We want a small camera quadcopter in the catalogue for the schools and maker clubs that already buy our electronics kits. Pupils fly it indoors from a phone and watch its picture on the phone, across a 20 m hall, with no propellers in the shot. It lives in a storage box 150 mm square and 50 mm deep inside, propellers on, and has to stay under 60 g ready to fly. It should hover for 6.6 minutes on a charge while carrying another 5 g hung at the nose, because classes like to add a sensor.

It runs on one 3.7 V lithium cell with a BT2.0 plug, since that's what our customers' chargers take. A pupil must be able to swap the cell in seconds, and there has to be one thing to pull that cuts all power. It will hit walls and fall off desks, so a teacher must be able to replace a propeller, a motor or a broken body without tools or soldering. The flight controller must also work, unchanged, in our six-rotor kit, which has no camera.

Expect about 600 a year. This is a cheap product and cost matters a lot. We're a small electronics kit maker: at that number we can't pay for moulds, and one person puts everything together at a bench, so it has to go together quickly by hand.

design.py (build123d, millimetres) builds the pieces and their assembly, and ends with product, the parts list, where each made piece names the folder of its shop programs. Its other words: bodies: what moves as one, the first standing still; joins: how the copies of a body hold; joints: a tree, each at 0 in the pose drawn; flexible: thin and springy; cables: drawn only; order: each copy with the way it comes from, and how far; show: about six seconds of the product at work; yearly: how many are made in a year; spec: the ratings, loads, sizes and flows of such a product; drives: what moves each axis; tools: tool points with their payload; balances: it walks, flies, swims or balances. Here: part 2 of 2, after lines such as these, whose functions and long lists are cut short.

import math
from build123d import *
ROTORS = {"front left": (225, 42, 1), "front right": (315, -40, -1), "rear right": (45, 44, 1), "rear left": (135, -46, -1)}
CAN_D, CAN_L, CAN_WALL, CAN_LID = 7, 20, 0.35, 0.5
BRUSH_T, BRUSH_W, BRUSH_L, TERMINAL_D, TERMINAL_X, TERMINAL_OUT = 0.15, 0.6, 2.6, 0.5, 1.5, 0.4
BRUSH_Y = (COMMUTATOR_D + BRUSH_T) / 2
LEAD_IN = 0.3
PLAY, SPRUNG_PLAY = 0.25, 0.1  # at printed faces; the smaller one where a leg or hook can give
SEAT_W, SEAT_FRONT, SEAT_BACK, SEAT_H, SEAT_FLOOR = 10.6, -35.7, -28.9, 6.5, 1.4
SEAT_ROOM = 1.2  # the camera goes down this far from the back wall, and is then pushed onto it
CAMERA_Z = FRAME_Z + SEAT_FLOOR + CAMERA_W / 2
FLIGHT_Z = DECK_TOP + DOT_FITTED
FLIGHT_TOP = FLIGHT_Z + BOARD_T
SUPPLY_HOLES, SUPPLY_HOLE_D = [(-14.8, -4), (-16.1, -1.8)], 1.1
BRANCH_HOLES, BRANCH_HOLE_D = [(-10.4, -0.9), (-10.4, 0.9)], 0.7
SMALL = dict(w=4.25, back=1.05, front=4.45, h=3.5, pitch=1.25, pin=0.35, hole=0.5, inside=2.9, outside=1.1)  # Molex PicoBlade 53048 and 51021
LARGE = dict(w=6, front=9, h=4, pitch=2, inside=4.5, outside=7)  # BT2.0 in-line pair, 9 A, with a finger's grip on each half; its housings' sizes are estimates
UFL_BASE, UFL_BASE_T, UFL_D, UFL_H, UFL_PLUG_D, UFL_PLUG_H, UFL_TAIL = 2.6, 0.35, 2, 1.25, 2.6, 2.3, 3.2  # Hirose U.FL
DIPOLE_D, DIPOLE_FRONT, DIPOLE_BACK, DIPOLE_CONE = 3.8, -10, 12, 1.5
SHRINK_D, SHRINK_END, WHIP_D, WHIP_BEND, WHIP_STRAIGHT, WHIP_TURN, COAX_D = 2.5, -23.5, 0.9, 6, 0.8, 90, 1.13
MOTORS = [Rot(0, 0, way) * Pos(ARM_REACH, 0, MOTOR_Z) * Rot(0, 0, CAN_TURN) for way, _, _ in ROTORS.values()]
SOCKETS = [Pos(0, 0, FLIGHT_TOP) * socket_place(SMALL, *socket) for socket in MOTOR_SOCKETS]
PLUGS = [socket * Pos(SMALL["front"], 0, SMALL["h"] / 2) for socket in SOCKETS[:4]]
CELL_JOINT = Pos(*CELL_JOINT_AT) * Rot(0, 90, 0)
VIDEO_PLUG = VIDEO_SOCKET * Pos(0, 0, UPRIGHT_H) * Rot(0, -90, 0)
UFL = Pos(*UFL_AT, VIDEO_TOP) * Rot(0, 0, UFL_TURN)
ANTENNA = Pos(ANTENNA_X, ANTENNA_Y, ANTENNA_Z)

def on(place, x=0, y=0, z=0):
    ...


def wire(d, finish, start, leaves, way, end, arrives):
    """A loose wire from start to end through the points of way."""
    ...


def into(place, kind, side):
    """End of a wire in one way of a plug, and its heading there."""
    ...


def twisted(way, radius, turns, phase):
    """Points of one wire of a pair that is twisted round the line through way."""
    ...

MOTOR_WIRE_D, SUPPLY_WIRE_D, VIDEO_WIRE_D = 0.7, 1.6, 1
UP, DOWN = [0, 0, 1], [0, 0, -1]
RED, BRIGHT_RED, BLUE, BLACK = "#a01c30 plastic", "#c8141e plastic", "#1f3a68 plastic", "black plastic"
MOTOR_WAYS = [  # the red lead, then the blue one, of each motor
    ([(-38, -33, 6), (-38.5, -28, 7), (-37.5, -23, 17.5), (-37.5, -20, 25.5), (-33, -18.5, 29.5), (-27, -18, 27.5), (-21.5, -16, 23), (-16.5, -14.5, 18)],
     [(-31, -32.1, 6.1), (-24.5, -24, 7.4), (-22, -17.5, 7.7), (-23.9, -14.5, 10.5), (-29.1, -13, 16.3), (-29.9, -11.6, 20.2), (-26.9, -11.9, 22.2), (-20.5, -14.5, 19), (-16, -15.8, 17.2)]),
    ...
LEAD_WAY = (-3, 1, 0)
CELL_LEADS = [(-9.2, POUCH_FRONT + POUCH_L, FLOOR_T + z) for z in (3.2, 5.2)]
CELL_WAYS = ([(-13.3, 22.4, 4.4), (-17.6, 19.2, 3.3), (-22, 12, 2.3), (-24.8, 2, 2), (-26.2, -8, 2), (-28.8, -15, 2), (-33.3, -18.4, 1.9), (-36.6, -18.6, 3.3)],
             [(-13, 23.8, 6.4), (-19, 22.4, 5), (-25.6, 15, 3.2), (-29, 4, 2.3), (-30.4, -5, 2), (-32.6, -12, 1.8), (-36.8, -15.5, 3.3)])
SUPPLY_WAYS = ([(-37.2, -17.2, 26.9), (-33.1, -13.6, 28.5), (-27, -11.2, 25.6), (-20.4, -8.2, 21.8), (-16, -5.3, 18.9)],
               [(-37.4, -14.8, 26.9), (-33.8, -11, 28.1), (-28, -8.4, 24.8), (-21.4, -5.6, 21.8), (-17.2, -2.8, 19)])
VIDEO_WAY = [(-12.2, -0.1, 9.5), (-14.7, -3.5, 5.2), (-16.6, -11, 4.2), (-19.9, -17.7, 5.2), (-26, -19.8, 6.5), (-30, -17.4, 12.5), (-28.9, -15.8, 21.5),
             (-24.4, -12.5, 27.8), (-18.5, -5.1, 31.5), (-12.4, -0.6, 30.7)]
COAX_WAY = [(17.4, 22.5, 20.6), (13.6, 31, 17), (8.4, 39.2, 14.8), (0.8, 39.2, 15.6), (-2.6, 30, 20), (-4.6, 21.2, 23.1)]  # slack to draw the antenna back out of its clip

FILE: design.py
# Rails
#   VBAT   3.7 V from the cell through its protection circuit (10 A), 8.6 A at most: AWG 22 pairs, in-line BT2.0 plug (9 A), inner plane of the flight board.
#          Everything hangs behind that plug. The craft has no charger: the cell is unplugged and charged on a stock BT2.0 charger
#   +3V3   flight board's linear regulator U4, 0.3 A: controller, gyro, barometer, radio, lamps
#   VBUS   5 V from the micro USB port, for loading the firmware; it feeds only the controller's USB pin
#   video  VBAT through the flight board's resettable fuse F1 (0.75 A) and a twisted AWG 26 pair (2 A), 0.45 A at most. On the video board the step-down
#          converter U4 gives 2.9 V (0.45 A), and still 2.8 V from a cell that full throttle pulls down to 3.0 V; the chips need 2.7 V. U3 gives the camera's core 1.2 V
# Loads and sensors
#   motors, front left, front right, rear right, rear left: low-side MOSFETs Q1 to Q4 (5 A) with flyback diodes, sockets J1 to J4 (2 A),
#     a red and blue AWG 28 pair each, 1 A in hover and 1.7 A at full throttle on a full cell; the clockwise motors have their leads changed over in the plug
#   each motor has a shunt and a comparator (U6 to U8) that chops its MOSFET at 2 A, at a start or with a blocked propeller, whatever the firmware asks
#   gyro and barometer: on the flight board's I2C bus; cell voltage: a divider on an analogue input
#   USB port: its two data lines pass the TVS array U10 beside the socket, then 22 ohms each to the controller
#   camera: its own ribbon to J2 of the video board; video antenna: coax to J3
#   no brakes, encoders or stop button: the firmware (no part of this design) has to limit the motors to 8.7 A together and cut them when the link is lost,
#     pull-downs hold the MOSFETs off during a reset, and pulling the cell's plug switches the whole craft off
cables = [
    *(wire(MOTOR_WIRE_D, colour, on(motor, side * TERMINAL_X, side * BRUSH_Y, -CAN_L - TERMINAL_OUT), DOWN, way, *into(place, SMALL, -side * hand))
      for motor, place, ways, (_, _, hand) in zip(MOTORS, PLUGS, MOTOR_WAYS, ROTORS.values()) for colour, way, side in zip((RED, BLUE), ways, (1, -1))),
    *(wire(SUPPLY_WIRE_D, colour, start, LEAD_WAY, way, *into(CELL_JOINT, LARGE, side))
      for colour, start, way, side in zip((BRIGHT_RED, BLACK), CELL_LEADS, CELL_WAYS, (-1, 1))),
    *(wire(SUPPLY_WIRE_D, colour, on(CELL_JOINT, -LARGE["front"], side * LARGE["pitch"] / 2), UP, way, (*hole, FLIGHT_TOP), DOWN)
      for colour, hole, way, side in zip((BRIGHT_RED, BLACK), SUPPLY_HOLES, SUPPLY_WAYS, (-1, 1))),
    *(wire(VIDEO_WIRE_D, colour, (*hole, FLIGHT_Z), DOWN, twisted(VIDEO_WAY, 0.55, 4, phase), *into(VIDEO_PLUG, SMALL, side))
      for colour, hole, phase, side in zip((RED, BLACK), BRANCH_HOLES, (270, 90), (-1, 1))),
    wire(COAX_D, "dark grey plastic", on(ANTENNA, y=DIPOLE_BACK + DIPOLE_CONE), (0, 1, 0), COAX_WAY, on(UFL, UFL_TAIL, 0, UFL_PLUG_H - (COAX_D + LEAD_IN) / 2), on(UFL) - on(UFL, 1)),
]

# ---------------------------------------------------------------- the product

MOTOR = "coreless brushed DC motor 7 x 20 mm, 3.7 V 5 W, 1 ohm winding, 1 mm shaft"
CAMERA_UNIT = "OV2640 camera module 8 x 8 mm, with 24-way ribbon and adhesive back"
ANTENNA_UNIT = "2.4 GHz sleeve dipole antenna with 60 mm of 1.13 mm coax"
FIXED = ["Motor can", "Motor tube", "Motor magnet", "Motor end cap"]
TWICE = ["Motor bush", "Motor brush"]
TURNING = ["Motor shaft", "Motor winding", "Motor commutator", "Motor thrust washer"]
PROPELLER_OF = {1: "Propeller CCW-1", 2: "Propeller CW-1", 3: "Propeller CCW-2", 4: "Propeller CW-2"}
NUMBERS = dict(zip(ROTORS, PROPELLER_OF))
DOTS = [f"Foam dot-{n}" for n in range(1, 5)]
TORQUE_PER_AMP, MOTOR_AMPS = 0.00082, 2  # N m; the flight board's limit


def motor_parts(n):
    return [f"{name}-{n}" for name in FIXED + TURNING] + [f"{name}-{k}" for name in TWICE for k in (2 * n - 1, 2 * n)]


def outward(place):
    return list(on(place, 1) - on(place))


product = {
    "name": "Printed mini quadcopter with camera",
    "yearly": 600,
    "pieces": {
        "Frame": {"folder": "frame", "material": "ABS", "finish": "#d8304a plastic"},
        "Canopy": {"folder": "canopy", "material": "ABS", "finish": "#ecd60a plastic"},
        "Cell holder": {"folder": "holder", "material": "ABS", "finish": "#ecd60a plastic"},
        "Guard": {"folder": "guard", "material": "ABS", "finish": "#ecd60a plastic"},
        "Propeller CCW": {"bought": "push-on propeller 62 mm for a 1 mm shaft, two blades, anticlockwise", "material": "PC", "finish": "clear", "grams": 0.31},
        "Propeller CW": {"bought": "push-on propeller 62 mm for a 1 mm shaft, two blades, clockwise", "material": "PC", "finish": "clear", "grams": 0.31},
        "Flight board": {"folder": "flight_board", "material": "FR4", "finish": "black plastic"},
        "Video board": {"folder": "video_board", "material": "FR4", "finish": "#1f5a34 plastic"},
        "Foam dot": {"folder": "foam_dot", "material": "foam", "finish": "black foam"},
        "Foam pad": {"folder": "foam_pad", "material": "foam", "finish": "black foam"},
        "Motor can": {"bought": MOTOR, "material": "steel", "finish": "nickel", "grams": 1.2},
        "Motor tube": {"bought": MOTOR, "material": "brass", "finish": "brass", "grams": 0.15},
        "Motor bush": {"bought": MOTOR, "material": "sintered bronze", "finish": "bronze", "grams": 0.01},
        "Motor magnet": {"bought": MOTOR, "material": "neodymium magnet", "finish": "nickel", "grams": 1.45},
        "Motor end cap": {"bought": MOTOR, "material": "PA6", "finish": "black plastic", "grams": 0.07},
        "Motor brush": {"bought": MOTOR, "material": "silver-palladium", "finish": "silver", "grams": 0.01},
        "Motor shaft": {"bought": MOTOR, "material": "stainless steel 420", "finish": "steel", "grams": 0.16},
        "Motor winding": {"bought": MOTOR, "material": "copper", "finish": "copper", "grams": 0.55},
        "Motor commutator": {"bought": MOTOR, "material": "copper", "finish": "copper", "grams": 0.05},
        "Motor thrust washer": {"bought": MOTOR, "material": "PTFE", "finish": "white plastic", "grams": 0.002},
        "Motor socket": {"bought": "PicoBlade 53048 socket, 2 pins at 1.25 mm, side entry", "material": "PA6", "finish": "white plastic", "grams": 0.08},
        "Motor plug": {"bought": "PicoBlade 51021 plug, 2 ways at 1.25 mm, 2 A on AWG 28", "material": "PA6", "finish": "white plastic", "grams": 0.04},
        "Cell socket": {"bought": "BT2.0 in-line socket, two 1 mm pins at 2 mm, 9 A on AWG 22", "material": "PA6", "finish": "white plastic", "grams": 0.25},
        "Cell plug": {"bought": "BT2.0 plug, 2 ways at 2 mm, 9 A on AWG 22", "material": "PA6", "finish": "white plastic", "grams": 0.25},
        "Video socket": {"bought": "PicoBlade 53047 socket, 2 pins at 1.25 mm, top entry", "material": "PA6", "finish": "white plastic", "grams": 0.07},
        "Video plug": {"bought": "PicoBlade 51021 plug, 2 ways at 1.25 mm, on AWG 26", "material": "PA6", "finish": "white plastic", "grams": 0.04},
        "Ribbon socket": {"bought": "FFC socket, 24 ways at 0.5 mm, contacts above and below", "material": "PA6", "finish": "black plastic", "grams": 0.1},
        "Antenna socket": {"bought": "U.FL coaxial socket", "material": "brass", "finish": "gold", "grams": 0.02},
        "Antenna plug": {"bought": "U.FL coaxial plug", "material": "brass", "finish": "gold", "grams": 0.05},
        "Antenna": {"bought": ANTENNA_UNIT, "material": "brass", "finish": "black plastic", "grams": 0.9},
        "Antenna tip": {"bought": ANTENNA_UNIT, "material": "PTFE", "finish": "white plastic", "grams": 0.03, "flexible": True},
        "Camera": {"bought": CAMERA_UNIT, "material": "PC", "finish": "black plastic", "grams": 0.4},
        "Camera lens": {"bought": CAMERA_UNIT, "material": "glass", "finish": "#24243c plastic", "grams": 0.002},
        "Camera ribbon": {"bought": CAMERA_UNIT, "material": "polyimide", "finish": "#c8600a plastic", "grams": 0.05, "flexible": True},
        "Cell": {"bought": "lithium polymer pouch cell 3.7 V 500 mAh 20C, 702045, 7 x 20.5 x 48 with its 10 A protection circuit, which cuts off by its own thermistor", "finish": "aluminium", "grams": 13},
    },
    "bodies": {"frame": ["Frame-1"], **{f"{name} rotor": [PROPELLER_OF[n], *(f"{part}-{n}" for part in TURNING)] for name, n in NUMBERS.items()}},
    "joins": [
        *([f"Motor can-{n}", "Frame-1", "snap"] for n in PROPELLER_OF),
        *([propeller, f"Motor shaft-{n}", "press"] for n, propeller in PROPELLER_OF.items()),
        ["Cell holder-1", "Frame-1", "snap"], ["Canopy-1", "Frame-1", "snap"], ["Cell-1", "Cell holder-1", "snap"],
        *([f"Guard-{n}", "Frame-1", "snap"] for n in PROPELLER_OF),
        ["Antenna-1", "Canopy-1", "press"],
        *([f"Motor socket-{n + 1}", "Flight board-1", "solder"] for n in range(len(SOCKETS))),
        *([f"{name} socket-1", "Video board-1", "solder"] for name in ("Video", "Ribbon", "Antenna")),
        *([f"Motor plug-{n}", f"Motor socket-{n}", "press"] for n in PROPELLER_OF),
        *([f"{name} plug-1", f"{name} socket-1", "press"] for name in ("Cell", "Video", "Antenna")),
        ["Camera ribbon-1", "Ribbon socket-1", "press"],
        # self-adhesive faces, which peel off for a repair
        ["Camera-1", "Frame-1", "glue"],
        *([dot, seat, "glue"] for dot in DOTS for seat in ("Frame-1", "Flight board-1")),
        *([f"Foam pad-{n}", "Flight board-1", "glue"] for n in (1, 2)),
    ],
    "joints": [{"name": name, "type": "hinge", "on": "frame", "moves": f"{name} rotor", "at": list(motor.position), "axis": UP} for name, motor in zip(ROTORS, MOTORS)],
    # Estimates for a winding of 1 ohm: the motor gives 1 mN m at 1.3 A and 27,000 rpm; its peak is what the current limit lets through.
    # At 58 g, wires and chips counted, it hovers at 16,300 rpm and 0.71 mN m (0.77 with the payload). With the cell's sag counted, a rotor lifts 26 g at 21,900 rpm on a full cell,
    # 22 g at mid-charge and 20 g near the end: 1.8, 1.5 and 1.4 times the weight.
    "drives": [{"joint": name, "by": [f"Motor can-{n}", f"Motor shaft-{n}"], "rated": 0.001, "peak": TORQUE_PER_AMP * MOTOR_AMPS, "speed": 162000, "brake": False} for name, n in NUMBERS.items()],
    "tools": [{"on": "Camera-1", "at": [0, SEAT_FRONT, CAMERA_Z], "payload_kg": 0.005}],
    "balances": True,
    "cables": cables,
    "order": [
        {"put": ["Frame-1"]},
        *({"put": motor_parts(n), "from": UP, "travel": 30} for n in PROPELLER_OF),
        {"put": ["Cell holder-1"], "from": DOWN, "travel": 15},
        {"group": "flight", "steps": [
            {"put": ["Flight board-1"]},
            {"put": [f"Motor socket-{n + 1}" for n in range(len(SOCKETS))], "from": UP, "travel": 10}]},
        {"put": DOTS, "from": UP, "travel": 25},
        {"put": ["@flight"], "from": UP, "travel": 25},
        {"put": ["Cell socket-1"], "from": UP, "travel": 25},
        *({"put": [f"Motor plug-{n}"], "from": outward(place), "travel": 6} for n, place in zip(PROPELLER_OF, PLUGS)),
        {"put": ["Foam pad-1", "Foam pad-2"], "from": UP, "travel": 20},
        {"group": "video", "steps": [
            {"put": ["Video board-1"]},
            {"put": ["Video socket-1", "Ribbon socket-1", "Antenna socket-1"], "from": UP, "travel": 10},
            {"put": ["Antenna plug-1"], "from": UP, "travel": 10}]},
        {"put": ["@video"], "from": UP, "travel": 25},
        {"put": ["Camera-1", "Camera lens-1", "Camera ribbon-1"], "path": [[0, -SEAT_ROOM + SPRUNG_PLAY, 0], [0, 0, 15]]},
        {"put": ["Canopy-1"], "from": UP, "travel": 30},
        # the antenna has lain behind the craft on its coax; it goes into its clip tip first, and the tip is then curled
        {"put": ["Antenna-1", "Antenna tip-1"], "from": [0, 1, 0], "travel": 35},
        {"put": ["Video plug-1"], "from": UP, "travel": 10},
        {"put": [f"Guard-{n}" for n in PROPELLER_OF], "from": UP, "travel": 20},
        {"put": list(PROPELLER_OF.values()), "from": UP, "travel": 10},
        {"put": ["Cell-1"], "from": [0, 1, 0], "travel": 55},
        {"put": ["Cell plug-1"], "from": outward(CELL_JOINT), "travel": 6},
    ],
    "show": [
        {"light": True, "seconds": 0.5},
        *({"move": {name: hand * turn for name, (_, _, hand) in ROTORS.items()}, "seconds": seconds, "steady": True} for turn, seconds in ((360, 1.5), (1440, 1.5), (4320, 2.5))),
    ],
    "spec": {"grams": 53, "volts": 3.7, "watts": 14.7, "run_hours": 0.11},
}
